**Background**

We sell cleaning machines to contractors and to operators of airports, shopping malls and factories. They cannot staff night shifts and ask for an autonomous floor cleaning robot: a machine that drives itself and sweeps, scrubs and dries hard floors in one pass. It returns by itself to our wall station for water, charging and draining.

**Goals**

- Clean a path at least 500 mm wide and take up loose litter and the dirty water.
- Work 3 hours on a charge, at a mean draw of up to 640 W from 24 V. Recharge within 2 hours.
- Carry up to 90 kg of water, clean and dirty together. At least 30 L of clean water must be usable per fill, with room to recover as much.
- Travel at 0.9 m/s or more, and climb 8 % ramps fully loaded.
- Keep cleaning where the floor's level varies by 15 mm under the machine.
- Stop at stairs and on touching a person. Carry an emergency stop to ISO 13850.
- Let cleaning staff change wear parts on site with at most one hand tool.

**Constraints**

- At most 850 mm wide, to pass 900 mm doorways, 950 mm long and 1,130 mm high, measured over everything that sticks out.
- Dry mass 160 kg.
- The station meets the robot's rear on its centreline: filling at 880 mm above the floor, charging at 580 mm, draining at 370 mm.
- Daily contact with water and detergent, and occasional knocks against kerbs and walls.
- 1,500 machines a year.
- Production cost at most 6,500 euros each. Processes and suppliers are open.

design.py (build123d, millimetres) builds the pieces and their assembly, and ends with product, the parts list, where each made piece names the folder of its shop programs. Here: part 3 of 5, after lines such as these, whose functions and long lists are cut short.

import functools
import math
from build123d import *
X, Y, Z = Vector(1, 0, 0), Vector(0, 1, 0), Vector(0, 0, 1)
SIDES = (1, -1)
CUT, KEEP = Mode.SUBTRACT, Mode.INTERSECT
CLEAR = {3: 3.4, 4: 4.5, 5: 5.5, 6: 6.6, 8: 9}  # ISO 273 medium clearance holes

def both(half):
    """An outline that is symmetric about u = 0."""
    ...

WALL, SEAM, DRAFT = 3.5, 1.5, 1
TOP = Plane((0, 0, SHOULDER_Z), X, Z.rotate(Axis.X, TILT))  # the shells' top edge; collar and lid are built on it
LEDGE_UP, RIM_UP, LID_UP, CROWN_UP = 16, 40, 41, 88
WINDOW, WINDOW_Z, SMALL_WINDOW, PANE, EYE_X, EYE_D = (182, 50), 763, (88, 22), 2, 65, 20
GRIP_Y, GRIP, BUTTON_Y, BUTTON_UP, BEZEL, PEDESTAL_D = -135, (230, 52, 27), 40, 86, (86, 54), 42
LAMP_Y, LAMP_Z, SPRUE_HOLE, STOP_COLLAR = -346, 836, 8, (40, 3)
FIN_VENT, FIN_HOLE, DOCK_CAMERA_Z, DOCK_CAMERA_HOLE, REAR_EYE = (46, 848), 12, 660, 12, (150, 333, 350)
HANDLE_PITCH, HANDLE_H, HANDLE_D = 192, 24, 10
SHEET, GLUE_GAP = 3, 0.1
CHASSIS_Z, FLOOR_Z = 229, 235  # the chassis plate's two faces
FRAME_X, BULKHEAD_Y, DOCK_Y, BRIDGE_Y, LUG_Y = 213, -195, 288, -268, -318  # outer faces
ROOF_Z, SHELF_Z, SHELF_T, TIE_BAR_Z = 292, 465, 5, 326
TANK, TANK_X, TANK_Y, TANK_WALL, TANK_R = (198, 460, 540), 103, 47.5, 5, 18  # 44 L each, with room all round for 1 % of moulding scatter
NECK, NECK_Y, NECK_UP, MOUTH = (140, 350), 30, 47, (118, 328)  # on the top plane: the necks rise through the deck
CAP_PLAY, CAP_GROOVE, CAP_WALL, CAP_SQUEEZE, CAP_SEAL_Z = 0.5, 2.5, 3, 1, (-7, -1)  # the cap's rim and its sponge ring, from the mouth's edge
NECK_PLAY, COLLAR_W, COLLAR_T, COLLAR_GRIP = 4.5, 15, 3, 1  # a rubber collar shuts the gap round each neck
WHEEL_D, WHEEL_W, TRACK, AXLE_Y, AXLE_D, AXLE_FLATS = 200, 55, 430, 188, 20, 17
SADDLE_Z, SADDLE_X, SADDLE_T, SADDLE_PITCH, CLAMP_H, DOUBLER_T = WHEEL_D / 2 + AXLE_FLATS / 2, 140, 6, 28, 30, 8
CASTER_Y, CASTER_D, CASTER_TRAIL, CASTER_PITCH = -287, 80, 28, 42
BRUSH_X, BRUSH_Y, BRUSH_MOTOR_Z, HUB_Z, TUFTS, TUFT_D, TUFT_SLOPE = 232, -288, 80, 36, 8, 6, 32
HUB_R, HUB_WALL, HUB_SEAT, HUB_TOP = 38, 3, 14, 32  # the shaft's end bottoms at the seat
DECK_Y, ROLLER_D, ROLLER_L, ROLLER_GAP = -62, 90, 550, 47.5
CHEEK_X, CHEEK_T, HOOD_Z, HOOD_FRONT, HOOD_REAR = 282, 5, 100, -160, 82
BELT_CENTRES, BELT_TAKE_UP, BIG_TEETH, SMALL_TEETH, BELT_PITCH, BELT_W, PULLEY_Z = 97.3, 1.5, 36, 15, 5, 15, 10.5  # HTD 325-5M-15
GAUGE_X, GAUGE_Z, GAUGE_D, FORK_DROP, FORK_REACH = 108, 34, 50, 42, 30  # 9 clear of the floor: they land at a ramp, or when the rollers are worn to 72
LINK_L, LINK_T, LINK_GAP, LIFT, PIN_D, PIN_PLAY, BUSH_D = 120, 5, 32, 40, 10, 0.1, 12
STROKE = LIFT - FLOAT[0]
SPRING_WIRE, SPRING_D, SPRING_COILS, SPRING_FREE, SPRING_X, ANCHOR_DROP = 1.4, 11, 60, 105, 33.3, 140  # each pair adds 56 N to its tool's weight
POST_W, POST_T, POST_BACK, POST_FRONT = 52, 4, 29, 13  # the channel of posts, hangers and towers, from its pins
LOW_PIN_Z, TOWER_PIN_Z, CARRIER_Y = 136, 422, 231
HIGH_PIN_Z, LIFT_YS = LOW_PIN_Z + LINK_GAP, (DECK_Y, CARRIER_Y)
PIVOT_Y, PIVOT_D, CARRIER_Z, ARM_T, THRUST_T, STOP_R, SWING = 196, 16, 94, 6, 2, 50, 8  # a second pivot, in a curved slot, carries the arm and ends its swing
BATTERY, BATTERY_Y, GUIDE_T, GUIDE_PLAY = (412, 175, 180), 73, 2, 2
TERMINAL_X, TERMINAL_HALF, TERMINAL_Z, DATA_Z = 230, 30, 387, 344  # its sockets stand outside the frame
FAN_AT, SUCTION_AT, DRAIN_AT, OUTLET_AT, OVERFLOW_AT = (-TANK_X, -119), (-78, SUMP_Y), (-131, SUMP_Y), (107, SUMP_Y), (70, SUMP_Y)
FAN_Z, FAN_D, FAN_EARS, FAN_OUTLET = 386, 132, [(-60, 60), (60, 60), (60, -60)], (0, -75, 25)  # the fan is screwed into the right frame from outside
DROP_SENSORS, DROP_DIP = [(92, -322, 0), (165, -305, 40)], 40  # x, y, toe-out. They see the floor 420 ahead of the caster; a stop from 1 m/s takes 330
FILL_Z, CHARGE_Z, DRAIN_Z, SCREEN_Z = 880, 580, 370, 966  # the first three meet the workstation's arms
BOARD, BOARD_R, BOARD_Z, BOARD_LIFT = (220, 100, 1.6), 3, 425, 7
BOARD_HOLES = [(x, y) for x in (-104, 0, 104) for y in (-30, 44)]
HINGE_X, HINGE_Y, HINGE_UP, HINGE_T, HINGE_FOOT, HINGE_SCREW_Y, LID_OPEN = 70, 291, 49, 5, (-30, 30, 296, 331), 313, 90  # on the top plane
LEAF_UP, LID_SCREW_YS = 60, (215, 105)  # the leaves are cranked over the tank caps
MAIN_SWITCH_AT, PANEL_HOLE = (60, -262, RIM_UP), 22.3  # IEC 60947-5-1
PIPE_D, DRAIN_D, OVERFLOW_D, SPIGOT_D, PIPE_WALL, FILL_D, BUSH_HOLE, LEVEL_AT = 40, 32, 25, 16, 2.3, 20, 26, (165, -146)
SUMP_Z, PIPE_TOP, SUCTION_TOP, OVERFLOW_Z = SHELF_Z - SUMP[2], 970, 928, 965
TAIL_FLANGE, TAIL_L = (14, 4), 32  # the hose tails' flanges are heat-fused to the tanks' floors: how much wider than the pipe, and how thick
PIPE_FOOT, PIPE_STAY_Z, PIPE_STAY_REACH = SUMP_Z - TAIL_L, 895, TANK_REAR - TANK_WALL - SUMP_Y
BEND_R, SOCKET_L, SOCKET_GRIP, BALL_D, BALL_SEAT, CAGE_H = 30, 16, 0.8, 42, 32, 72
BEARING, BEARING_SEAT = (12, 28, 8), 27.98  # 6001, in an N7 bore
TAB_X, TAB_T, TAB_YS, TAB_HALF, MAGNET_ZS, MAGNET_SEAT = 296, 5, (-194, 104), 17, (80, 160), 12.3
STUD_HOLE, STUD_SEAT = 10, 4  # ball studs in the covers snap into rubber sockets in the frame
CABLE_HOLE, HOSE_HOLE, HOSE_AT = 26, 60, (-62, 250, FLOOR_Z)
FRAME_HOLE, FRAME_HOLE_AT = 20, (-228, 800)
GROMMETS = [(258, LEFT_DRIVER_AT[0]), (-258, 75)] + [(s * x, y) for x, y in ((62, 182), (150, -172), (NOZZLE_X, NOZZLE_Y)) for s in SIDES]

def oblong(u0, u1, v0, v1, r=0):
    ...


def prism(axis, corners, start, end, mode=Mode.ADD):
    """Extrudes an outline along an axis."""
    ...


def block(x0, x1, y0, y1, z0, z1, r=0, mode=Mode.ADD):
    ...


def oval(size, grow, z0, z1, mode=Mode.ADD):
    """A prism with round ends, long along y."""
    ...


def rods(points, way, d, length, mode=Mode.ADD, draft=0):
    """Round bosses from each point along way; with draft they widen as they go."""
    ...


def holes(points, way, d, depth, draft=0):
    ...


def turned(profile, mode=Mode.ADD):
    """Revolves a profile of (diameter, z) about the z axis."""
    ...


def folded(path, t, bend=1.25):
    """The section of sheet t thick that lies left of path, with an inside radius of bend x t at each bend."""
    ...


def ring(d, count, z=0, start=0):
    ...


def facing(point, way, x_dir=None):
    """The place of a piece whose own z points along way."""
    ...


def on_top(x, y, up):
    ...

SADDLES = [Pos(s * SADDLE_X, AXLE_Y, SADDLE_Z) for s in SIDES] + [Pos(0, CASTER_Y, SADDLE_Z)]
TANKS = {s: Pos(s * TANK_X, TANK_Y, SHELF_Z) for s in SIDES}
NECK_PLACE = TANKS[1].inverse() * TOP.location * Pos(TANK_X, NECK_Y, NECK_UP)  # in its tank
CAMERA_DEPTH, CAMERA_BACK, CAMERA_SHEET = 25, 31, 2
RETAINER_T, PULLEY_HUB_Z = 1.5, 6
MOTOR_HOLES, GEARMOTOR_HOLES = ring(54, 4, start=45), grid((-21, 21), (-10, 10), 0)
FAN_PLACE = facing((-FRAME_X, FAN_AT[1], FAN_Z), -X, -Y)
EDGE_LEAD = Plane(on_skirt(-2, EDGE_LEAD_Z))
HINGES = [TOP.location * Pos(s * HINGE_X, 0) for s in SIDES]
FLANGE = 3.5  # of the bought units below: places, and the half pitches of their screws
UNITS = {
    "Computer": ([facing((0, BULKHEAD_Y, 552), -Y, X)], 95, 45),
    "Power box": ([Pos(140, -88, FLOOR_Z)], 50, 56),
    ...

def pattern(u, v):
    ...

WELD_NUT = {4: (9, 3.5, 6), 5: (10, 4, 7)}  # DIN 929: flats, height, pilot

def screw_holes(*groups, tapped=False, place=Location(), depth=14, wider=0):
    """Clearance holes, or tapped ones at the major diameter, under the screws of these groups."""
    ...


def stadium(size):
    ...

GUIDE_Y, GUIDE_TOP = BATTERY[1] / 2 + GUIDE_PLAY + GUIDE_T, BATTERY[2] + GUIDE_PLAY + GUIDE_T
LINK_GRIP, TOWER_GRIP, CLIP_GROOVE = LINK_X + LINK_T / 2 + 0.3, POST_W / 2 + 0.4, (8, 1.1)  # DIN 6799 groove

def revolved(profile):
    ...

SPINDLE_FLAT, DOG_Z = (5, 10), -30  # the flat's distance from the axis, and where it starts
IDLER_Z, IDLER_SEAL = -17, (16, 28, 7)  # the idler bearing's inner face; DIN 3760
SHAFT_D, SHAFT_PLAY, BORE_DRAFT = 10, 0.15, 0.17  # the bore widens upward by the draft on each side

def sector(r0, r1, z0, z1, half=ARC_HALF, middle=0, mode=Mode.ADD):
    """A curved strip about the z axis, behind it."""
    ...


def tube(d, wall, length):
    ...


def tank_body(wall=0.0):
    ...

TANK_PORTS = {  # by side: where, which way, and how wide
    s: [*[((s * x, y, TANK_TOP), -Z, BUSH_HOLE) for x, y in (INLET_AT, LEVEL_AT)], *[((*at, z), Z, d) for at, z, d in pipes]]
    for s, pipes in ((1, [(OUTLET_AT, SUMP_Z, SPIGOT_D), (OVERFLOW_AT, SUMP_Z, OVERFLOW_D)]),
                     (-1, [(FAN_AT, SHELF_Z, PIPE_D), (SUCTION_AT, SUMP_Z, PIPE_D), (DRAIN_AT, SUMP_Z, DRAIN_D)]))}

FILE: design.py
def tank(side):
    with BuildPart() as vessel:
        add(tank_body())
        add(tank_body(TANK_WALL), mode=CUT)
        with BuildSketch(Plane(NECK_PLACE)):
            SlotOverall(MOUTH[1], MOUTH[0], rotation=90)
        extrude(amount=-2 * TANK_WALL, mode=CUT)
        for at, way, d in TANK_PORTS[side]:
            holes([Vector(at) - TANKS[side].position], way, d, 2 * TANK_WALL)
    return vessel.part


def make_clean_tank():
    return tank(1)


def make_waste_tank():
    return tank(-1)


STANDPIPE, SUCTION_PIPE, OVERFLOW_PIPE = [(d, PIPE_WALL, top - floor - TANK_WALL)
                                          for d, floor, top in ((PIPE_D, SHELF_Z, PIPE_TOP), (PIPE_D, SUMP_Z, SUCTION_TOP), (OVERFLOW_D, SUMP_Z, OVERFLOW_Z))]


def make_standpipe():
    return tube(*STANDPIPE)


def make_overflow_pipe():  # also vents the clean tank
    return tube(*OVERFLOW_PIPE)


def make_suction_pipe():
    return tube(*SUCTION_PIPE)


def make_neck_collar():
    with BuildPart() as collar:
        oval(NECK, COLLAR_W, 0, COLLAR_T)
        oval(NECK, -COLLAR_GRIP, 0, COLLAR_T, CUT)
    return collar.part


def shaft(d, z0, z1, flat_from):
    with BuildPart() as piece:
        turned([(0, z0), (d, z0), (d, z1 - 0.5), (d - 1, z1), (0, z1)])
        block(d / 2 - 1, d, -d, d, flat_from, z1, mode=CUT)
    return piece.part


def tyre(d, width, bore, r):
    return revolved([(bore, -width / 2), (d, -width / 2, r), (d, width / 2, r), (bore, width / 2)])


AXLE_END = SADDLE_X - 45 - TRACK / 2
LEVER_Z, LEVER_L, RELEASE = (-31.5, -28.5), 110, 20  # turned either way, the lever holds the brake open for pushing


def make_hub_motor_stator():
    with BuildPart() as stator:
        turned([(0, AXLE_END), (AXLE_D, AXLE_END), (AXLE_D, -33), (26, -33), (26, LEVER_Z[0] - 0.1), (22, LEVER_Z[0] - 0.1), (22, LEVER_Z[1] + 0.1),
                (26, LEVER_Z[1] + 0.1), (26, -16), (140, -16), (140, 16), (26, 16), (26, 22), (0, 22)])
        sector(10, 18, *LEVER_Z, 10, -90)
        for s in SIDES:
            block(-20, 20, s * AXLE_FLATS / 2, s * 20, AXLE_END, -33, mode=CUT)
    return stator.part


def make_brake_lever():
    with BuildPart() as lever:
        turned(oblong(22.1, 50, *LEVER_Z))
        block(20, LEVER_L, -8, 8, *LEVER_Z, 7)
        rods([(LEVER_L - 8, 0, LEVER_Z[0])], -Z, 12, 24)
        sector(10, 18.5, *LEVER_Z, 10 + RELEASE, -90, CUT)
    return lever.part


def make_hub_motor_wheel():
    half = WHEEL_W / 2
    return revolved([(26.1, -24), (150, -24), (160, -half), (WHEEL_D, -half, 9), (WHEEL_D, half, 9), (160, half), (150, 25), (0, 25),
                     (0, 22.1), (26.1, 22.1), (26.1, 17), (141, 17), (141, -16.1), (26.1, -16.1)])


def make_caster_plate():
    with BuildPart() as plate:
        block(-38, 38, -50, 50, -4, 0, 8)
        turned([(0, -4), (58, -4), (58, -13), (16, -13), (16, -19), (0, -19)])
        screw_holes("caster", place=SADDLES[2], depth=4)
    return plate.part


CASTER_AXLE = Vector(0, CASTER_TRAIL, CASTER_D / 2 - SADDLE_Z)


def make_caster_fork():
    with BuildPart() as fork:
        prism("x", [(-26, -13.1), (-20, -24), (CASTER_TRAIL - 6, CASTER_AXLE.Z - 12, 10), (CASTER_TRAIL + 14, CASTER_AXLE.Z - 8, 8), (30, -13.1)], -28, 28)
        block(-24.2, 24.2, -40, 60, -SADDLE_Z, -20, mode=CUT)
        holes([(0, 0, -13)], -Z, 16.1, 10)
        rods([CASTER_AXLE - X * 30], X, 12, 60)
    return fork.part


def make_caster_wheel():
    return tyre(CASTER_D, 48, 12.1, 8)


def flange(name):
    """The mounting flange of a unit."""
    _, u, v = UNITS[name]
    block(-u - 6, u + 6, -v - 6, v + 6, 0, FLANGE, 4)
    holes([(*p, 0) for p in pattern(u, v)], Z, CLEAR[4], FLANGE)


def case(width, length, top, r=4, bottom=0):
    block(-width / 2, width / 2, -length / 2, length / 2, bottom, top, r)


def make_gauge_fork():
    axle = Vector(0, -FORK_DROP, FORK_REACH)
    with BuildPart() as fork:
        prism("x", [(-18, 0), (5, 0), (9, 2.5), (9, FLANGE), (-18, FLANGE)], -15, 15)
        with BuildSketch(), Locations(pattern(*UNITS["Gauge fork"][1:])):  # slots set its height
            SlotCenterToCenter(5, CLEAR[4], rotation=90)
        extrude(amount=FLANGE, mode=CUT)
        for s in SIDES:
            prism("x", [(-7, 0), (-18, 0), (axle.Y - 10, axle.Z - 4, 5), (axle.Y, axle.Z + 12, 5), (-7, 12)], s * 12.2, s * 15)
        rods([axle - X * 16], X, 8, 32)
    return fork.part


def make_gauge_wheel():
    return tyre(GAUGE_D, 24, 8.1, 6)


MOTOR_D, MOTOR_L, GEARMOTOR_L, BRUSH_SHAFT_L = 80, 150, 125, BRUSH_MOTOR_Z - HUB_Z - HUB_SEAT


def make_roller_motor():
    with BuildPart() as motor:
        turned([(0, -MOTOR_L), (MOTOR_D - 6, -MOTOR_L), (MOTOR_D, 3 - MOTOR_L), (MOTOR_D, 0), (30, 0), (30, 3), (10.1, 3), (10.1, -20), (52, -20), (52, -115), (0, -115)])
        holes(MOTOR_HOLES, -Z, 5, 11)
    return motor.part


def make_roller_motor_rotor():
    with BuildPart() as rotor:
        add(shaft(10, -30, 32, 7))
        rods([(0, 0, -20.1)], -Z, 51, 94.8)
    return rotor.part

def make_brush_gearmotor():
    with BuildPart() as motor:
        turned([(10.1, -3), (24, -3), (24, 0), (58, 0), (58, 42), (52, 42), (52, GEARMOTOR_L - 2), (48, GEARMOTOR_L), (0, GEARMOTOR_L), (0, 20.1), (10.1, 20.1)])
        holes(GEARMOTOR_HOLES, Z, 5, 11)
    return motor.part


def make_brush_shaft():
    with BuildPart() as output:
        add(shaft(SHAFT_D, -20, BRUSH_SHAFT_L, 10))
        holes([(0, 0, BRUSH_SHAFT_L)], -Z, 5, 12)
    return output.part


def pulley_d(teeth):
    return teeth * BELT_PITCH / math.pi - 1.14


def make_roller_pulley():
    d, z = pulley_d(BIG_TEETH), PULLEY_Z
    with BuildPart() as wheel:
        turned([(BEARING[0], 4), (16.5, 4), (16.5, z), (d, z), (d, z + 18), (BEARING[0], z + 18)])
        holes([(0, 0, z + 9)], X, 5, d)
    return wheel.part


def make_motor_pulley():  # its flanges guide the belt, and its set screw sits in the hub
    d, z = pulley_d(SMALL_TEETH), PULLEY_Z
    with BuildPart() as wheel:
        turned([(10, 1.5), (20, 1.5), (20, z), (d + 6, z), (d + 6, z + 1), (d, z + 1), (d, z + 17), (d + 6, z + 17), (d + 6, z + 18), (10, z + 18)])
        holes([(0, 0, PULLEY_HUB_Z)], X, 4, d)
    return wheel.part


def make_toothed_belt():
    big, small = pulley_d(BIG_TEETH) / 2, pulley_d(SMALL_TEETH) / 2
    lean = math.asin((big - small) / BELT_CENTRES)
    with BuildPart() as belt:
        for t, mode in ((1.75, Mode.ADD), (0.02, CUT)):
            low, high = ([(s * (r + t) * math.cos(lean), v + (r + t) * math.sin(lean)) for s in SIDES] for r, v in ((big, 0), (small, BELT_CENTRES)))
            with BuildSketch(Plane.XY.offset(PULLEY_Z + 1.5)):
                with BuildLine():
                    ThreePointArc(low[1], (0, -big - t), low[0])
                    Line(low[0], high[0])
                    ThreePointArc(high[0], (0, BELT_CENTRES + small + t), high[1])
                    Line(high[1], low[1])
                make_face()
            extrude(amount=BELT_W, mode=mode)
    return belt.part


def make_roller_brush():  # both ends are alike, so that it can be turned round
    end = ROLLER_L / 2 - CHEEK_X
    half = [(0, -52), (22.2, -52), (22.2, -22), (42, -22), (42, end), (ROLLER_D, end)]
    with BuildPart() as roller:
        turned([*half, *[(c[0], -2 * CHEEK_X - c[1], *c[2:]) for c in half[::-1]]])
        for zs in ((DOG_Z - 6, -20), (20 - 2 * CHEEK_X, 6 - DOG_Z - 2 * CHEEK_X)):
            block(-19, 19, -3.05, 3.05, *zs, mode=CUT)
    return roller.part


def make_bearing_inner_ring():  # stainless 6001-2RS; balls and seals left out
    return revolved(oblong(BEARING[0], 17.1, 0, BEARING[2]))


def make_bearing_outer_ring():
    return revolved(oblong(17.7, BEARING[1], 0, BEARING[2]))


def make_lip_seal():
    return revolved([(24.3, 0), (24.3, 5), (21, 5), (21, 1.5), (17, 1.5), (16, 4), (14.6, 4), (14.6, 3), (16, 0)])


def make_idler_seal():
    d, outer, width = IDLER_SEAL
    return revolved([(outer + 0.3, 0), (outer + 0.3, width), (outer - 3, width), (outer - 3, 1.5), (d + 3, 1.5), (d + 1.5, 5.5), (d - 0.4, 5.5), (d - 0.4, 4.5), (d + 2, 0)])


def make_drive_pin():
    return revolved(oblong(0, 6, 0, 36))


def eye(z):
    rods([(-21.5, 0, z)], X, 21, 43)
    holes([(-22, 0, z)], X, PIN_D + 0.05, 44)


def make_lift_actuator():
    with BuildPart() as actuator:
        block(-20, 20, -62, 20, -50, -14, 16)
        block(-10, 10, -8, 8, -14, -6)
        rods([(0, 0, -50)], -Z, 36, 112)
        rods([(0, -41, -50)], -Z, 38, 105)
        eye(0)
        holes([(0, 0, -50)], -Z, 20.1, 112)
    return actuator.part


def make_actuator_rod():
    drop = HIGH_PIN_Z - TOWER_PIN_Z
    with BuildPart() as rod:
        rods([(0, 0, drop)], Z, 20, -drop - 50 - STROKE)
        eye(drop)
    return rod.part


def make_spring_anchor():
    groove, root = SPRING_X - POST_W / 2, CLIP_GROOVE[0]
    with BuildPart() as post:
        turned([(0, -POST_T), (4, -POST_T), (4, 0), (10, 0), (10, groove - 0.9), (root, groove - 0.9), (root, groove + 0.9), (10, groove + 0.9), (10, 10), (0, 10)])
        socket(3, 10, 3)
    return post.part


def make_link_bush():
    return revolved([(PIN_D, -1), (18, -1), (18, 0), (BUSH_D + 0.05, 0), (BUSH_D + 0.05, LINK_T), (PIN_D, LINK_T)])


def make_e_clip():
    with BuildPart() as clip:
        turned(oblong(CLIP_GROOVE[0], 16, 0, 1))
        block(0, 9, -3.5, 3.5, 0, 1, mode=CUT)
    return clip.part


def make_thrust_washer():
    return revolved(oblong(PIVOT_D + 0.2, 38, 0, THRUST_T))


def make_guard_wheel():
    return tyre(50, 24.6, 8.1, 4)


def make_shoulder_screw():
    with BuildPart() as screw:
        turned([(0, -11), (6, -11), (6, 0), (8, 0), (8, 25), (13, 25), (13, 30.5), (0, 30.5)])
        socket(4, 30.5, 3.3)
    return screw.part


def make_hand_knob():
    with BuildPart() as knob:
        turned([(0, -12), (6, -12), (6, 0), (14, 0), (14, 14), (32, 18), (32, 28, 3), (0, 28)])
        holes(ring(38, 5, 12), Z, 12, 20)
    return knob.part


def grommet(d, t=FLOOR_Z - CHASSIS_Z):
    return revolved([(d - 6, -t - 3), (d - 1, -t - 3), (d + 2, -t), (d, -t), (d, 0), (d + 6, 0), (d + 6, 2), (d - 6, 2)])


def make_frame_grommet():
    return grommet(FRAME_HOLE, SHEET)


def make_grommet():
    return grommet(CABLE_HOLE)


def make_hose_grommet():
    return grommet(HOSE_HOLE)


def make_lid_buffer():
    height = CROWN_UP - GRIP[2] - WALL - RIM_UP
    return revolved([(0, 0), (25, 0), (18, height), (0, height)])


def make_cap_seal():
    with BuildPart() as seal:
        oval(MOUTH, CAP_SQUEEZE, *CAP_SEAL_Z)
        oval(MOUTH, -CAP_GROOVE, *CAP_SEAL_Z, CUT)
    return seal.part


def make_tank_cap():
    """Rigid: under suction its rim props the mouth of the waste tank."""
    with BuildPart() as cap:
        oval(MOUTH, 7, 0, 5)
        chamfer(cap.edges().group_by(Axis.Z)[-1], 1.5)
        oval(MOUTH, -CAP_PLAY, -10, 0)
        chamfer(cap.edges().group_by(Axis.Z)[0], 2)
        oval(MOUTH, -CAP_GROOVE - CAP_WALL, -10, 0, CUT)
        with BuildSketch(), GridLocations(0, 40, 1, 6):  # ribs against the vacuum
            Rectangle(MOUTH[0] - 4, 4)
        extrude(amount=-10)
        add(make_cap_seal(), mode=CUT)
        block(-5, 5, -40, 40, 5, 20, 4)
    return cap.part


def pipe_bend(angle, grip):
    """A socket that is pushed on a 40 mm pipe, and a bend from it toward +y."""
    turned([(PIPE_D - 4, 0), (PIPE_D - grip, 0), (PIPE_D - grip, 3 - SOCKET_L), (PIPE_D + 2, -SOCKET_L), (PIPE_D + 6, -SOCKET_L), (PIPE_D + 6, 3), (PIPE_D - 4, 3)])
    revolve(Face(Wire.make_circle(PIPE_D / 2 + 1), [Wire.make_circle(PIPE_D / 2 - 2)]).moved(Pos(0, 0, 3)), Axis((0, BEND_R, 3), -X), angle)


def tank_tail(d):
    """A weld-on hose tail: pilot, flange and three barbs."""
    bore, flange_d = d - 2 * PIPE_WALL, d + TAIL_FLANGE[0]
    barbs = [corner for z in range(-TAIL_L, -14, 6) for corner in ((d - 0.5, z), (d + 1.5, z + 5), (d + 1.5, z + 6))]
    return revolved([(bore, -TAIL_L), *barbs, (d, -14), (d, -TAIL_FLANGE[1]), (flange_d, -TAIL_FLANGE[1]), (flange_d, 0), (d, 0), (d, TANK_WALL), (bore, TANK_WALL)])


def make_pipe_spigot():
    return tank_tail(PIPE_D)


def make_drain_spigot():
    return tank_tail(DRAIN_D)


def make_overflow_spigot():
    return tank_tail(OVERFLOW_D)


def make_tank_spigot():
    return tank_tail(SPIGOT_D)


def pipe_stay(d):
    """Steadies a pipe's top from the tank's wall, and lets it slide."""
    with BuildPart() as stay:
        rods([(0, 0, 0)], Z, d + 10, 12)
        block(-6, 6, 0, PIPE_STAY_REACH, 0, 12)
        block(-18, 18, PIPE_STAY_REACH - 5, PIPE_STAY_REACH, 0, 12)
        holes([(0, 0, 0)], Z, d + 0.6, 12)
    return stay.part


def make_pipe_stay():
    return pipe_stay(PIPE_D)


def make_overflow_stay():
    return pipe_stay(OVERFLOW_D)


ELBOW_REACH = BEND_R + 3  # from the floor of the short socket to the long leg's axis
FAN_INLET_X = FAN_AT[0] - ELBOW_REACH


def make_fan_elbow():
    top = SHELF_Z - TAIL_FLANGE[1] - 2 - FAN_Z - BEND_R
    with BuildPart() as elbow:
        pipe_bend(90, SOCKET_GRIP)
        add(facing((0, BEND_R, ELBOW_REACH), Y) * revolved([(PIPE_D - 4, 0), (PIPE_D + 6, 0), (PIPE_D + 6, top), (PIPE_D + 2, top), (PIPE_D - 0.4, top - 2), (PIPE_D - 0.4, 10), (PIPE_D - 4, 6)]))
    return elbow.part


def make_hose_clip():
    with BuildPart() as clip:
        turned(oblong(PIPE_D + 5.4, PIPE_D + 7, 0, 9))
        rods([(PIPE_D / 2 + 7, -11, 4.5)], Y, 8, 22)
    return clip.part


BALL_AT = Vector(0, 2 * BEND_R, BALL_D / 2 - CAGE_H)
BALL_RISE = -BALL_AT.Z - math.sqrt(BALL_D ** 2 - BALL_SEAT ** 2) / 2


def make_float_valve():  # the intake looks down, and rising water lifts the ball onto its seat; the screen's mesh is left out
    with BuildPart() as cage:
        pipe_bend(180, 0.08)  # weight and suction keep it on the pipe's end
        add(Pos(0, BALL_AT.Y) * revolved([(BALL_SEAT, 0), (BALL_D + 8, 0), (BALL_D + 8, -CAGE_H), (0, -CAGE_H), (0, -CAGE_H - 3), (BALL_D + 14, -CAGE_H - 3),
                                          (BALL_D + 14, 3), (BALL_SEAT, 3)]))
        prism("x", oblong(BALL_AT.Y - 13, BALL_AT.Y + 13, -CAGE_H, -4, 4), -30, 30, CUT)
        prism("y", oblong(-13, 13, -CAGE_H, -4, 4), BALL_AT.Y - 30, BALL_AT.Y, CUT)  # the side toward the inlet stays shut
    return cage.part


def make_float_ball():
    with BuildPart() as ball:
        Sphere(BALL_D / 2)
    return ball.part


BASKET_SEAT = facing((0, BEND_R + 4, BEND_R + 3), Y, X)


def make_inlet_elbow():
    with BuildPart() as elbow:
        pipe_bend(90, SOCKET_GRIP)
        add(BASKET_SEAT * revolved([(PIPE_D - 4, -4), (PIPE_D + 6, -4), (PIPE_D + 6, 0), (PIPE_D, 0), (PIPE_D, SOCKET_L - 2), (PIPE_D - 2, SOCKET_L), (PIPE_D - 4, SOCKET_L)]))
    return elbow.part


def make_debris_basket():  # its shut end breaks the jet; the mesh in its windows is left out
    with BuildPart() as basket:
        turned([(PIPE_D - SOCKET_GRIP, 0), (PIPE_D + 6, 0), (PIPE_D + 6, SOCKET_L - 2), (64, 24), (64, 108), (60, 110), (0, 110), (0, 108), (60, 108), (60, 25), (PIPE_D - SOCKET_GRIP, SOCKET_L)])
        for axis in "xy":
            prism(axis, oblong(-17, 17, 32, 100, 4), -40, 40, CUT)
    return basket.part


PORT_UP = 22  # of the hoses behind the dock plate
ELBOW_L = 22


def tank_elbow(reach):
    """A hose elbow whose barbed stem is pushed through a tank bush."""
    turned([(0, -reach), (FILL_D - 2, -reach), (FILL_D - 2, -9.8), (FILL_D + 1, -8), (FILL_D, -8), (FILL_D, 2), (28, 2), (28, 5), (FILL_D, 5), (FILL_D, ELBOW_L + 11), (0, ELBOW_L + 11)])
    rods([(0, 0, ELBOW_L)], X, SPIGOT_D, 30)
    rods([(30, 0, ELBOW_L)], -X, SPIGOT_D, 5, draft=10)
    holes([(0, 0, ELBOW_L)], X, 13, 30)


def make_fill_elbow():
    with BuildPart() as elbow:
        tank_elbow(10)
        holes([(0, 0, -10)], Z, 14, ELBOW_L + 18)
    return elbow.part


def make_rinse_nozzle():
    with BuildPart() as nozzle:
        tank_elbow(18)
        holes([(0, 0, -16)], Z, 14, ELBOW_L + 24)
        for way in (*ring(2, 6), -Z):
            holes([(0, 0, -13)], way, 2.5, 12)
    return nozzle.part


def make_tank_bush():
    d = BUSH_HOLE + 0.5
    return revolved([(FILL_D - 1, -8), (d - 1, -8), (d + 2.5, -TANK_WALL), (d, -TANK_WALL), (d, 0), (d + 6, 0), (d + 6, 2), (FILL_D - 1, 2)])


def make_level_sensor():
    floats = [corner for z in (-490, -85) for corner in ((8, z), (18, z), (18, z + 25), (8, z + 25))]
    return revolved([(0, -500), (8, -500), *floats, (8, -11), (FILL_D - 1, -11), (FILL_D + 1, -8), (FILL_D, -8), (FILL_D, 2), (32, 2), (32, 12), (0, 12)])


def make_battery():
    with BuildPart() as battery:
        case(BATTERY[0], BATTERY[1] - 4, BATTERY[2] - 70, 8)
        case(*BATTERY, 10, BATTERY[2] - 70)
        block(0, TERMINAL_X + 16, -TERMINAL_HALF, TERMINAL_HALF, DATA_Z - 10 - FLOOR_Z, BATTERY[2], 4)  # the sockets' housing, by which it is pulled out
    return battery.part


def finned(name, width, length, top):
    with BuildPart() as unit:
        flange(name)
        case(width, length, top)
        with BuildSketch(Plane.XY.offset(top)), GridLocations(8, 0, int(width / 8) - 2, 1):
            Rectangle(5, length / 2 - 8)
        extrude(amount=-6, mode=CUT)
    return unit.part


def make_computer():
    return finned("Computer", 176, 102, 50)


def make_motor_driver():
    return finned("Motor driver", 124, 112, 36)


def make_power_box():
    with BuildPart() as unit:
        flange("Power box")
        case(112, 100, 62)
    return unit.part


def make_pump():
    with BuildPart() as pump:
        flange("Pump")
        block(-25, 25, -16, 16, 0, 14)
        rods([(-50, 0, 28)], X, 40, 70)
        prism("x", oblong(-22, 22, 6, 52, 8), 20, 48)
        rods([(34, s * 12, 52) for s in SIDES], Z, 6, 10)
    return pump.part


def make_lidar():
    with BuildPart() as lidar:
        flange("Lidar")
        case(62, 60, 36, 6)
        turned([(0, 0), (56, 0), (56, -14), (50, -16), (42, -50, 4), (0, -50)])
    return lidar.part


def make_depth_camera():
    with BuildPart() as camera:
        case(90, 25, CAMERA_DEPTH, 12)
        holes([(x, 0, CAMERA_DEPTH) for x in (-30, -10, 20, 32)], -Z, 9, 1)
        holes([(*p, 0) for p in pattern(22.5, 0)], Z, 3, 6)
    return camera.part


def make_speaker():
    with BuildPart() as speaker:
        flange("Speaker")
        case(102, 42, 42, 8)
        prism("z", stadium((90, 34)), 39, 42, CUT)
    return speaker.part


def make_fan():
    """A bypass fan: the wet air leaves at the bottom of its housing, and the motor stands outside the frame."""
    inlet, low = -FRAME_X - FAN_INLET_X, FAN_OUTLET[1]
    with BuildPart() as fan:
        turned([(0, inlet), (PIPE_D - 2, inlet), (PIPE_D + 2, inlet + 6), (PIPE_D, inlet + 7), (PIPE_D, -58),  # a bead for the elbow
                (FAN_D - 8, -58), (FAN_D, -54), (FAN_D, FLANGE), (88, FLANGE), (88, 57), (78, 62), (0, 62)])
        block(-23, 23, low - 23, 0, -54, FLANGE, 23)
        with BuildSketch():
            for ear in FAN_EARS:
                SlotCenterPoint(Vector(ear) * 0.8, ear, 16)
        extrude(amount=FLANGE)
        holes([(*p, 0) for p in FAN_EARS], Z, CLEAR[4], FLANGE)
        rods([FAN_OUTLET], -Z, PIPE_D, FAN_OUTLET[2])  # takes a 40 mm hose
        rods([FAN_OUTLET], -Z, PIPE_D, 5, draft=10)
        holes([(0, 0, inlet)], Z, PIPE_D - 5, 30)
        holes([(0, 0, -50)], Z, 116, 42)
        holes([FAN_OUTLET], -Z, PIPE_D - 4, 70)
        block(-16, 16, low, 0, -45, -10, mode=CUT)
    return fan.part


def make_water_valve():
    with BuildPart() as valve:
        flange("Water valve")
        case(40, 40, 55, 8)
        rods([(20, 0, 35)], X, 30, 35)
        rods([(-20, s * 9, 42) for s in SIDES], -X, 6, 12)
        rods([(10, -20, 28)], -Y, 8, 12)
    return valve.part


STRAINER_IN, STRAINER_OUT = Vector(9, 0, -22), Vector(-14, 0, -14)


def make_strainer():  # its bowl unscrews from outside, and shuts the inlet as it does
    with BuildPart() as strainer:
        flange("Strainer")
        case(52, 52, 28, 8)
        turned([(0, 28), (44, 28), (44, 63), (38, 66), (0, 66)])
        holes(ring(48, 8, 52), Z, 8, 14)
        rods([STRAINER_IN], Z, SPIGOT_D, -STRAINER_IN.Z)
        rods([STRAINER_OUT], Z, 8, -STRAINER_OUT.Z)
    return strainer.part


def make_ultrasonic_sensor():
    return revolved([(0, -18), (EYE_D - GLUE_GAP, -18), (EYE_D - GLUE_GAP, 2), (EYE_D - 1, 2.5), (0, 2.5)])


def make_side_sensor():
    with BuildPart() as sensor:
        prism("x", [(-11, 0), (7, 0), (7, 13), (-8, 13), (-11, 5)], -15, 15)
        rods([(0, 0, 0)], -Z, FIN_HOLE - 3, WALL + 1)  # its socket
    return sensor.part


def make_cliff_sensor():
    with BuildPart() as sensor:
        flange("Cliff sensor")
        case(28, 22, 20)
        rods([(0, 0, 0)], -Z, 14, 5)
    return sensor.part


def make_drop_sensor():
    with BuildPart() as sensor:
        flange("Drop sensor")
        case(28, 22, 20)
        rods([(0, 2, 8)], -Y.rotate(Axis.X, DROP_DIP), 12, 12)
    return sensor.part


SAFETY_BOX = (124, 36, 28)


def make_safety_controller():
    with BuildPart() as unit:
        flange("Safety controller")
        case(*SAFETY_BOX)
    return unit.part


def make_drain_valve():
    with BuildPart() as valve:
        flange("Drain valve")
        case(76, 70, 42, 8)
        rods([(0, 0, 42)], Z, DRAIN_D, 18)
        rods([(38, 0, PORT_UP)], X, DRAIN_D, 22)
        holes([(0, 0, 60)], -Z, 26, 52)
        holes([(0, 0, PORT_UP)], X, 25, 60)
        rods([(0, 27, 42)], Z, 14, 12)  # knob that opens it without power
        block(-9, 9, 25, 29, 54, 64, 1.5)
    return valve.part


def make_charge_contacts():
    with BuildPart() as contacts:
        flange("Charge contacts")
        case(106, 72, 50, 8)
        for s in SIDES:
            block(-42, 42, s * 17 - 8, s * 17 + 8, 50, 52, 7)
        rods([(0, 0, 50)], Z, 8, 4)  # the pilot switch's plunger
    return contacts.part


def make_fill_port():
    with BuildPart() as port:
        flange("Fill port")
        case(58, 42, 68, 8)
        rods([(-50, 0, PORT_UP)], X, SPIGOT_D, 100)
        rods([(0, -21, PORT_UP)], -Y, 30, 35)  # the solenoid that turns the water to the rinse nozzle
        block(-24, 24, -16, 16, 14, 68, 6, CUT)
        holes([(-50, 0, PORT_UP)], X, 13, 100)
    return port.part


def make_touch_screen():
    with BuildPart() as screen:
        flange("Touch screen")
        case(168, 92, 72, 8)
        block(-77, 77, -41, 41, 71, 72, 2, CUT)
    return screen.part


def make_docking_camera():
    with BuildPart() as camera:
        flange("Docking camera")
        case(32, 32, 30)
        rods([(0, 0, 30)], Z, 14, 14)
    return camera.part


def make_status_lamp():
    return revolved([(0, -14), (SPRUE_HOLE - GLUE_GAP, -14), (SPRUE_HOLE - GLUE_GAP, 1, 1.5), (0, 1)])


def make_stop_button():
    head = [(22, 0), (30, 0), (30, 6), (22, 7), (22, 14), (34, 17), (34, 25, 4), (0, 26)]
    return revolved([(0, -38), (22, -38), *[(c[0], c[1] + STOP_COLLAR[1], *c[2:]) for c in head]])


def make_stop_collar():  # the yellow ground of ISO 13850; it bears on its inner land
    d, height = STOP_COLLAR
    return revolved([(PANEL_HOLE, 0), (30, 0), (30, 0.5), (d, 0.5), (d, height), (PANEL_HOLE, height)])


def make_main_switch():
    with BuildPart() as switch:
        turned([(0, -38), (22, -38), (22, 0), (30, 0), (30, 7), (28, 8), (0, 8)])
        block(-4, 4, -14, 14, 8, 22, 3)
    return switch.part


def make_lid_handle():
    half = HANDLE_PITCH / 2
    with BuildPart() as handle:
        with BuildLine(Plane.XZ):
            FilletPolyline((-half, 0), (-half, HANDLE_H), (half, HANDLE_H), (half, 0), radius=12)
        with BuildSketch(), Locations((-half, 0)):
            Circle(HANDLE_D / 2)
        sweep()
        holes([(s * half, 0, 0) for s in SIDES], Z, 5, 10)
    return handle.part


def make_button_nut():
    return revolved(oblong(22, 29, -5, 0))


# ---------------------------------------------------------------- fasteners
def socket(flats, top, depth):
    prism("z", [tuple(p)[:2] for p in ring(flats / math.cos(math.pi / 6), 6)], top - depth, top, CUT)


def screw(d, length, head, height, flats, edge=0):
    crown = [(head, height - edge), (head - 2 * edge, height)] if edge else [(head, height)]
    with BuildPart() as piece:
        turned([(0, -length), (d, -length), (d, 0), (head, 0), *crown, (0, height)])
        socket(flats, height, height / 2)
    return piece.part


def make_screw_m3x6():
    return screw(3, 6, 5.5, 3, 2.5)


def make_screw_m4x8():
    return screw(4, 8, 7, 4, 3)


def make_screw_m4x10():
    return screw(4, 10, 7, 4, 3)


def make_screw_m4x12():
    return screw(4, 12, 7, 4, 3)


def make_screw_m5x12():
    return screw(5, 12, 8.5, 5, 4)


def make_screw_m6x12():
    return screw(6, 12, 10, 6, 5)


def make_screw_m8x20():
    return screw(8, 20, 13, 8, 6)


def make_screw_m8x55():
    return screw(8, 55, 13, 8, 6)


def make_cover_screw():
    return screw(5, 10, 9.5, 2.75, 3, 2.2)


def make_tapping_screw():
    return revolved([(0, -19), (0.8, -19), (4.2, -15.6), (4.2, 0), (8, 0), (8, 2), (5.2, 3.5), (0, 3.5)])


def make_thumb_screw():
    return revolved([(0, -12), (4, -12), (5, -11.5), (5, 0), (10, 0), (10, 7.5), (20, 7.5), (20, 11.5), (0, 11.5)])


def make_ball_stud():
    neck = STUD_SEAT + TAB_T + 2
    return revolved([(0, -11), (0.8, -11), (4.2, -8), (4.2, 0), (9, 0), (9, 2), (5, 2), (5, neck - 0.5), (7, neck + 1.5), (7, neck + 3), (3, neck + 6), (0, neck + 6)])


def make_stud_socket():
    return revolved([(5, -TAB_T - 2), (STUD_HOLE, -TAB_T - 2), (STUD_HOLE + 2, -TAB_T), (STUD_HOLE, -TAB_T), (STUD_HOLE, 0), (15, 0), (15, 2), (7, 2), (5, 0)])


def set_screw(d, length):
    with BuildPart() as piece:
        turned([(0, -length), (d - 1, -length), (d, 0.5 - length), (d, 0), (0, 0)])
        socket(d / 2, 0, 2.4)
    return piece.part


def make_set_screw_m4():
    return set_screw(4, 6)


def make_set_screw_m5():
    return set_screw(5, 8)


def weld_nut(d):
    flats, height, pilot = WELD_NUT[d]
    with BuildPart() as nut:
        prism("z", [tuple(p)[:2] for p in ring(flats / math.cos(math.pi / 6), 6)], 0, height)
        rods([(0, 0, 0)], -Z, pilot, 0.6)
        holes([(0, 0, height)], -Z, d, height + 1)
    return nut.part


def make_weld_nut_m4():
    return weld_nut(4)


def make_weld_nut_m5():
    return weld_nut(5)


def make_lock_nut():
    with BuildPart() as nut:
        prism("z", [tuple(p)[:2] for p in ring(15, 6)], 0, 6.8)
        rods([(0, 0, 6.8)], Z, 11.5, 2.4)
        holes([(0, 0, 0)], Z, 8, 10)
    return nut.part


def make_standoff():
    return revolved(oblong(3, 4.2, 0, 10))


def make_control_board():
    with BuildPart() as board:
        case(*BOARD, BOARD_R)
        holes([(*p, 0) for p in BOARD_HOLES], Z, 3.2, BOARD[2])
    return board.part


def make_hinge_base():
    foot, top = LEDGE_UP - WALL + HINGE_T, HINGE_UP + 11
    with BuildPart() as base:
        block(*HINGE_FOOT, foot - HINGE_T, foot, 4)
        for s in SIDES:
            prism("x", [(HINGE_FOOT[2], foot), (HINGE_FOOT[3] - 4, foot), (HINGE_Y + 13, top, 4), (HINGE_Y + 1.5, top), (HINGE_Y - 8, HINGE_UP + 2, 5)], s * 20.2, s * 26)
        block(-21, 21, HINGE_Y + HINGE_T / 2, HINGE_Y + 10, HINGE_UP + 7, top)  # stops the leaf upright
        rods([(-21, HINGE_Y, HINGE_UP)], X, 6, 42)
        screw_holes("hinges", place=HINGES[0])
    return base.part


def make_hinge_leaf():
    with BuildPart() as leaf:
        prism("x", folded([(LID_SCREW_YS[1] - 10, LEAF_UP - HINGE_T / 2), (228, LEAF_UP - HINGE_T / 2), (248, HINGE_UP - HINGE_T / 2), (HINGE_Y, HINGE_UP - HINGE_T / 2)], HINGE_T), -20, 20)
        prism("z", both([(10, LID_SCREW_YS[1] - 10, 6), (20, LID_SCREW_YS[0]), (20, HINGE_Y)]), 0, CROWN_UP, KEEP)
        rods([(-20, HINGE_Y, HINGE_UP)], X, 12, 40)
        holes([(-20, HINGE_Y, HINGE_UP)], X, 6.04, 40)
        screw_holes("lid", place=HINGES[0])
    return leaf.part


def make_door_magnet():
    return revolved(oblong(0, 12, 0, 5))


def make_tie_mount():
    with BuildPart() as mount:
        case(19, 19, 1.5, 0)
        block(-4, 4, -3, 3, 0, TIE_H)
        block(-2.2, 2.2, -3, 3, 1.5, 3.2, mode=CUT)
    return mount.part


# ---------------------------------------------------------------- wiring
TIE_H, RAIL_W, FEEDER_XS, ENABLE_XS, EDGE_X = 4.5, 22, (108, 120, 132), (144, -112), -126
TIE_RAIL = Pos(0, BULKHEAD_Y + SHEET + RAIL_W / 2, TIE_BAR_Z)
PLUGS = {  # on the control board: reference, pins, place
    "right brush": ("J2", 2, -96, -41), "right driver": ("J3", 3, -80, -41), "front pump": ("J4", 2, -62, -41), "rear pump": ("J5", 2, -45, -41),
    "deck lift": ("J6", 5, -22, -41), "squeegee lift": ("J7", 5, 2, -41), "drain valve": ("J8", 2, 20, -41), "water valve": ("J9", 2, 35, -41),
    "supply": ("J1", 4, 53, -41), "left driver": ("J10", 3, 71, -41), "rinse valve": ("J11", 2, 84, -41), "left brush": ("J12", 2, 96, -41),
    "waste level": ("J13", 2, -90, 41), "light strip": ("J14", 2, -72, 41), "status lamp": ("J15", 2, -54, 41), "computer": ("J16", 3, 40, 41),
    "clean level": ("J17", 2, 90, 41),
}
BOX_TOP, COMPUTER_FRONT, COMPUTER_TOP = FLOOR_Z + 62, BULKHEAD_Y - 50, 603
TIE_MOUNTS, HARNESSES = [], []
BELOW_SHELF, OVER_TANKS = "Drain valve-1", "Rinse nozzle-1"  # the last units that go in before the shelf, and before the covers


def mount(host, point, up, along):
    return {"host": host, "at": Vector(point), "up": up, "along": along}


def riser(x, *heights):
    return [mount("Bulkhead-1", (x, BULKHEAD_Y, z), -Y, Z) for z in heights]


def beside_battery(x, side, z, along):
    return mount(f"Battery guide-{SIDES.index(side) + 1}", (x, BATTERY_Y + side * GUIDE_Y, z), Y * side, along)


def over_battery(*xs):
    """Ties on both guides, from the front one to the rear one."""
    return [mount(f"Battery guide-{k}", (x, BATTERY_Y + s * (GUIDE_Y - 25), FLOOR_Z + GUIDE_TOP), Z, Y) for k, s, x in ((2, -1, xs[0]), (1, 1, xs[-1]))]


def tie_bar(x, way=Y):
    return {"at": TIE_RAIL.position + X * x, "up": Z, "along": way}


def make_tie_rail():
    bars = sorted([EDGE_X - 12, EDGE_X, *ENABLE_XS, *[x for _, _, x, y in PLUGS.values() if y < 0], *FEEDER_XS, ENABLE_XS[0] + 12])
    with BuildPart() as rail:
        block(bars[0] - 6, bars[-1] + 6, -RAIL_W / 2, RAIL_W / 2, -SHEET, 0, 2)
        for a, b in zip(bars, bars[1:]):
            block(a + 2.5, b - 2.5, -5, 5, -SHEET, 0, 1.5, CUT)
    return rail.part


def board_end(name):
    return {"board": "Control board-1", "ref": PLUGS[name][0], "keyed": "label"}


def end(copy, by, at, out, row=None, **more):
    return {"on": copy, "by": by, "at": at, "out": out, **({"row": row} if row else {}), **more}


def harness(name, d, first, last, way, wires=(), cable=None, cover=None, after="Docking camera-1", crossed=False):
    """One run, d across, between two ends, past points and ties. Crossed wires take the first end's pins in reverse."""
    holds, lengths = {}, iter(FREE_LENGTHS.get(name, ()))
    run = ["a", next(lengths, 0)]
    for stop in way:
        if isinstance(stop, dict):
            if "host" in stop:
                TIE_MOUNTS.append((stop["host"], facing(stop["at"], stop["up"], stop["along"])))
            tie = f"t{len(holds) + 1}"
            holds[tie] = {"tie": f"Tie mount-{len(TIE_MOUNTS)}" if "host" in stop else "Tie rail-1", "along": stop["along"],
                          "at": stop["at"] + stop["up"] * (d / 2 + 0.3 + TIE_H * ("host" in stop))}
            run += [tie, next(lengths, 0)]
        else:
            run.append(stop)
    HARNESSES.append({"name": name, "after": after, "ends": {"a": first, "b": last}, "holds": holds,
                      "runs": [{"via": [*run, "b"], "cover": cover} if cover else [*run, "b"]],
                      "wires": [[net, f"a.{len(wires) + 1 - k if crossed else k}", f"b.{k}", size, amps] for k, (net, size, amps) in enumerate(wires, 1)],
                      "cables": [{"kind": cable, "d": d, "from": "a", "to": "b", **({} if "hose" in cable else {"amps": 0.8})}] if cable else []})


def pair(size, amps, minus="GND", plus="+24V"):
    return [(plus, f"{size} red", amps), (minus, f"{size} black", amps)]


def switched(size, amps, net):
    return pair(size, amps, net, f"{net}_PLUS")


def signals(*nets):
    return [(net, f"AWG24 {colour}", 0.05) for net, colour in zip(nets, ("yellow", "green", "grey", "white", "brown"))]


def from_board(name, d, last, way, wires, cover="sleeve", **more):
    through = [tie_bar(PLUGS[name][2])] if PLUGS[name][3] < 0 else []
    harness(name.capitalize(), d, board_end(name), last, through + way, wires, cover=cover, **more)


def computer_end(by, x, z):
    return end("Computer-1", by, (x, COMPUTER_FRONT, z), -Y, X)


def computer_top(by, x):
    return end("Computer-1", by, (x, BULKHEAD_Y - 28, COMPUTER_TOP), Z, X, keyed="label")


def sensor_end(copy, place, z):
    return end(copy, "JST GH 4", (place * Pos(0, 0, z)).position, Plane(place).z_dir * math.copysign(1, z), Plane(place).x_dir, keyed="label")


def sensor_wires(name):
    net = name.upper().replace(" ", "_")
    return [*pair("AWG26", 0.05, plus="+5V"), (f"{net}_TX", "AWG26 yellow", 0.01), (f"{net}_RX", "AWG26 green", 0.01)]


def brushless(size, amps):
    return [(phase, f"{size} silicone {colour}", amps) for phase, colour in zip("UVW", ("blue", "green", "yellow"))] + signals("HA", "HB", "HC", "+5V", "GND")


def box_end(by, x, y, **more):
    return end("Power box-1", by, (x, y, BOX_TOP), Z, X, **more)


def driver_end(k, by, out, up=0, **more):
    """A socket on a motor driver's front, rear or lower edge."""
    middle = (UNITS["Motor driver"][0][k - 1] * Pos(0, 0, 21)).position
    return end(f"Motor driver-{k}", by, middle + out * (56 if out.Z else 62) + Z * up, out, Y if out.Z else Z, **more)


def battery_end(by, side, z, **more):
    return end("Battery-1", by, (TERMINAL_X, BATTERY_Y + side * TERMINAL_HALF, z), Y * side, Z, **more)


def fan_end(by, along):
    out = (Y - Z).normalized()
    return end("Fan-1", by, FAN_PLACE.position - X * along + out * 44, out, X)


def safety_end(x, y=0):
    """A socket on the safety controller's top, or on one of its ends."""
    at, out = ((x, y, 18), X * math.copysign(1, x)) if abs(x) == SAFETY_BOX[0] / 2 else ((x, y, SAFETY_BOX[2]), Z)
    return end("Safety controller-1", "M8 4", UNITS["Safety controller"][0][0].position + at, out, Y, keyed="label")


def over_strap(z):
    return mount("Side frame-1", (FRAME_X, 170, z), X, Y)


def two_channels(net):
    return signals(f"{net}1", f"{net}1_BACK", f"{net}2", f"{net}2_BACK")


FREE_LENGTHS = {  # from end or tie to the next
    "Battery": [200], "Battery data": [175], "Charge": [245, 165], "Dock pilot": [270, 210], "Left supply": [215, 110], "Right supply": [160, 115, 205],
    "Fan": [192, 115, 160], "Fan control": [230, 120, 135], "Edge switch": [120, 275, 205], "Safety controller": [185],
    **{f"Drop sensor {k}": [length] for k, length in enumerate((145, 145, 175, 175), 1)}, "Front pump": [85, 130], "Rear pump": [85, 210],
    "Left wheel": [160, 335, 255], "Left roller": [495], "Left cliff": [135, 300], "Left rear eye": [155, 290],
    "Left driver": [85, 330], "Right driver": [85, 335], "Left enable": [115, 270], "Right enable": [85, 285],
    "Computer supply": [125, 115, 170], "Stop circuit": [150, 120, 250, 250, 430], "Main switch": [75, 130, 350, 320],
    "Left brush": [85, 280], "Right wheel": [220, 255], "Right roller": [255], "Right brush": [85, 280], "Right cliff": [160], "Right rear eye": [225],
    **{f"{side} {name}": lengths for side in ("Left", "Right") for name, lengths in (("front eye", [235]), ("flank", [365, 215, 120]))},
    "Deck lift": [85, 180], "Squeegee lift": [85, 265, 195, 120], "Drain valve": [85, 250, 140, 280], "Rinse valve": [85, 230, 140, 300, 240, 160],
    "Water valve": [85, 105], "Supply": [90, 105], "Computer": [100], "Clean level": [170, 210, 290], "Waste level": [170, 210, 290],
    "Light strip": [205, 290, 255], "Status lamp": [360, 260], "Lidar": [180], "Speaker": [75], "Level camera": [190], "Slanted camera": [210],
    "Screen": [200, 190, 810], "Docking camera": [205, 190, 850, 150, 100], "Water line": [136, 140, 265],
    "Water feed 1": [215], "Spray line 1": [280], "Water feed 2": [250], "Spray line 2": [395],
}

# Rails: the 24 V 80 Ah battery has its own fuses, 100 A for the load and 60 A for the charge. It feeds the power box (contactor, safety relay,
#   branch fuses), which the main switch wakes: 89 A with every load at its rating, 140 A for seconds. Each fuse is smaller than its wire and plugs.
#   behind the contactor: two motor drivers (40 A fuses), each for one hub wheel with its brake and encoder, one roller motor, and its side's cliff
#   and rear sensors; the fan (20 A), which is started and throttled over CAN; the control board (10 A), which drives side brushes, pumps, valves,
#   lifts and lights and reads the levels. It limits and measures each side brush's current, and stops one that jams.
#   ahead of it: the computer (5 A), which feeds lidar, cameras, front and side sensors, screen, speaker and safety controller. All share one CAN bus.
#   The stop button's two closed contacts go to the safety relay in the contactor's coil circuit: it cuts every drive, and the spring brakes close.
#   A brake lever that is set for pushing breaks its brake coil's circuit. The driver finds that output open, and neither wheel is driven until the lever is back.
#   The edge switch's four-wire loop and the four drop sensors go to the safety controller. A touch, a missing floor, a broken wire or a pulled plug
#   opens its two channels to each motor driver's forward enable: both wheels brake and then turn only backward, at 0.1 m/s, under the rear sensors.
#   The contactor stays in, so the robot lifts its tools, backs off and goes on.
#   The battery's management board reports charge, current, temperature and faults over CAN. It keeps the charge contacts dead until
#   the dock presses their pilot switch and the computer asks for charge, and it watches their thermistor.
harness("Battery", 20, battery_end("SB175", -1, TERMINAL_Z, keyed="colour"), box_end("SB175", 140, -110), [(218, -62, 395), (170, -98, 415)], pair("35 mm2 silicone", 89))
harness("Battery data", 4, battery_end("M8 4", -1, DATA_Z, keyed="label"), box_end("M8 4", 158, -55, keyed="label"), [(230, -45, 344), (205, -66, 352), (172, -60, 358)],
        signals("CANH", "CANL", "GND", "WAKE"), cover="twisted")
harness("Charge", 18, battery_end("SB175", 1, TERMINAL_Z, keyed="colour"), end("Charge contacts-1", "lead", (53, 312, CHARGE_Z), X, Y, pitch=11),
        [(218, 205, 388), (170, 235, 390), (140, 280, 405), mount("Dock plate-1", (130, DOCK_Y, 470), Y, Z), (110, 310, 560)], pair("25 mm2 silicone", 53, plus="CHARGE"))
harness("Dock pilot", 4, battery_end("M8 4", 1, DATA_Z, keyed="label"), end("Charge contacts-1", "mould", (53, 312, CHARGE_Z + 24), X, Y),
        [(226, 185, 346), (203, 208, 352), (165, 265, 385), (158, 296, 425), mount("Dock plate-1", (158, DOCK_Y, 470), Y, Z), (130, 310, 580)],
        signals("PILOT", "PILOT_BACK", "CONTACT_NTC", "CONTACT_NTC_BACK"), cover="sleeve")
harness("Left supply", 12, box_end("XT90", 180, -72), driver_end(1, "XT90", -Y, 25), [(188, -92, 352), (222, -125, 385), mount("Side frame-1", (FRAME_X, -176, 478), X, Z), (232, -170, 540)], pair("8 mm2 silicone", 32))
harness("Right supply", 12, box_end("XT90", 100, -50), driver_end(2, "XT90", -Y, 25),
        [(65, -32, 340), beside_battery(-35, -1, 318, -X), beside_battery(-145, -1, 312, -X), (-190, -55, 302), (-222, -62, 305), (-238, -42, 355)], pair("8 mm2 silicone", 32), cover="braid", after=BELOW_SHELF)
harness("Fan", 9, box_end("XT60", 100, -78), {**fan_end("XT60", 48), "after": "Fan-1"},
        [(80, -48, 350), (35, -27, 352), beside_battery(-35, -1, 352, -X), beside_battery(-145, -1, 335, -X), (-195, -58, 322), (-240, -62, 318)], pair("AWG12 silicone", 15), after=BELOW_SHELF)
harness("Fan control", 4, box_end("JST XH 3", 132, -50), {**fan_end("JST XH 3", 20), "after": "Fan-1"},
        [(105, -32, 368), beside_battery(-35, -1, 380, -X), beside_battery(-145, -1, 358, -X), (-200, -56, 338), (-226, -68, 335)], signals("CANH", "CANL", "GND"), cover="twisted", after=BELOW_SHELF)
harness("Computer supply", 5, box_end("XT30", 182, -127), computer_end("XT30", 72, 515), [(165, -150, 340), tie_bar(FEEDER_XS[0], -Y), *riser(135, 420), (115, -265, 495)], pair("AWG18", 3, plus="+24V_LOGIC"), cover="sleeve")
harness("Stop circuit", 5, box_end("M8 4", 184, -100, keyed="label"), end("Stop button-1", "M8 4", on_top(0, BUTTON_Y, BUTTON_UP - 38), -TOP.z_dir, TOP.y_dir, exit=X),
        [(178, -140, 362), tie_bar(FEEDER_XS[1], -Y), *riser(160, 420, 660), *riser(135, 900), (125, -195, 1010), (60, -165, 1018), (20, -100, 1022), (20, 10, 1032)],
        two_channels("STOP"), cover="sleeve", after=OVER_TANKS)
harness("Edge switch", 4, safety_end(-SAFETY_BOX[0] / 2, -9), end("Edge switch-1", "mould", EDGE_LEAD.origin, -EDGE_LEAD.z_dir, EDGE_LEAD.x_dir),
        [(-128, -250, 320), tie_bar(EDGE_X), (-132, -152, 305), (-145, -172, 232), (-125, -215, 208), mount("Chassis plate-1", (-90, -290, CHASSIS_Z), -Z, -Y), (-88, -345, 150)],
        two_channels("EDGE"), cover="sleeve", after="@skirt")
harness("Safety controller", 4, computer_end("JST XH 4", 14, 515), safety_end(8), [(12, -275, 470)], pair("AWG24", 0.3, plus="+24V_LOGIC") + signals("CANH", "CANL"), cover="twisted")
for k, (place, x) in enumerate(zip(UNITS["Drop sensor"][0], (30, -30, 52, -52)), 1):
    top = place.position + Z * 20
    harness(f"Drop sensor {k}", 4, safety_end(x), end(f"Drop sensor-{k}", "mould", top, Z, X), [((x + top.X) / 2, top.Y + 25, 378)],
            pair("AWG24", 0.04, plus="+24V_LOGIC") + signals(f"FLOOR{k}_A", f"FLOOR{k}_B"), cover="sleeve")
harness("Main switch", 4, box_end("JST XH 2", 150, -133), end("Main switch-1", "JST XH 2", on_top(*MAIN_SWITCH_AT[:2], RIM_UP - 38), -TOP.z_dir, X, keyed="label"),
        [(142, -148, 328), tie_bar(FEEDER_XS[2], -Y), *riser(185, 420), (180, -270, 580), mount("Sensor bridge-1", (188, BRIDGE_Y, 740), -Y, Z), (90, -285, 880)],
        signals("MAIN", "MAIN_BACK"), cover="sleeve")
HEAVY_TERMINAL = {"amps": 23, "mm2": 4, "fitted_in_place": True}  # the high-current make of the 5.08 plug
DRIVER_WAYS = {  # left and right; on the left all keep clear of the battery's way out, on the right of the fan's
    "wheel": ([over_strap(492), (232, 222, 440), (232, 228, 360), (205, 218, 325), (155, 195, 315)], [(-212, 215, 355), (-155, 195, 325)]),
    "roller": ([(256, -50, 390), (*GROMMETS[0], 232), (245, -15, 165), (190, 12, 145)], [(*GROMMETS[1], 232), (-225, 74, 172)]),
    "bus": ([(125, -150, 348), (200, -160, 372), (226, -160, 420), (230, -150, 490)], [(-122, -140, 325), (-145, -88, 306), (-212, -80, 296), (-250, -55, 298), (-242, -20, 336)]),
    "enable": ([(175, -152, 340), (213, -140, 350), (246, -150, 400), (244, -170, 462)], [(-128, -145, 315), (-148, -90, 297), (-212, -84, 286), (-245, -62, 286), (-240, -42, 314)]),
    "cliff": ([over_strap(472), (222, 232, 430), (224, 238, 330), (200, 236, 298), (178, 258, 288)], [(-212, 220, 300), (-178, 258, 288)]),
    "eye": ([over_strap(512), (232, 236, 470), (224, 234, 415), (200, 238, 400), (162, 272, 358)], [(-212, 222, 402), (-162, 272, 358)]),
}
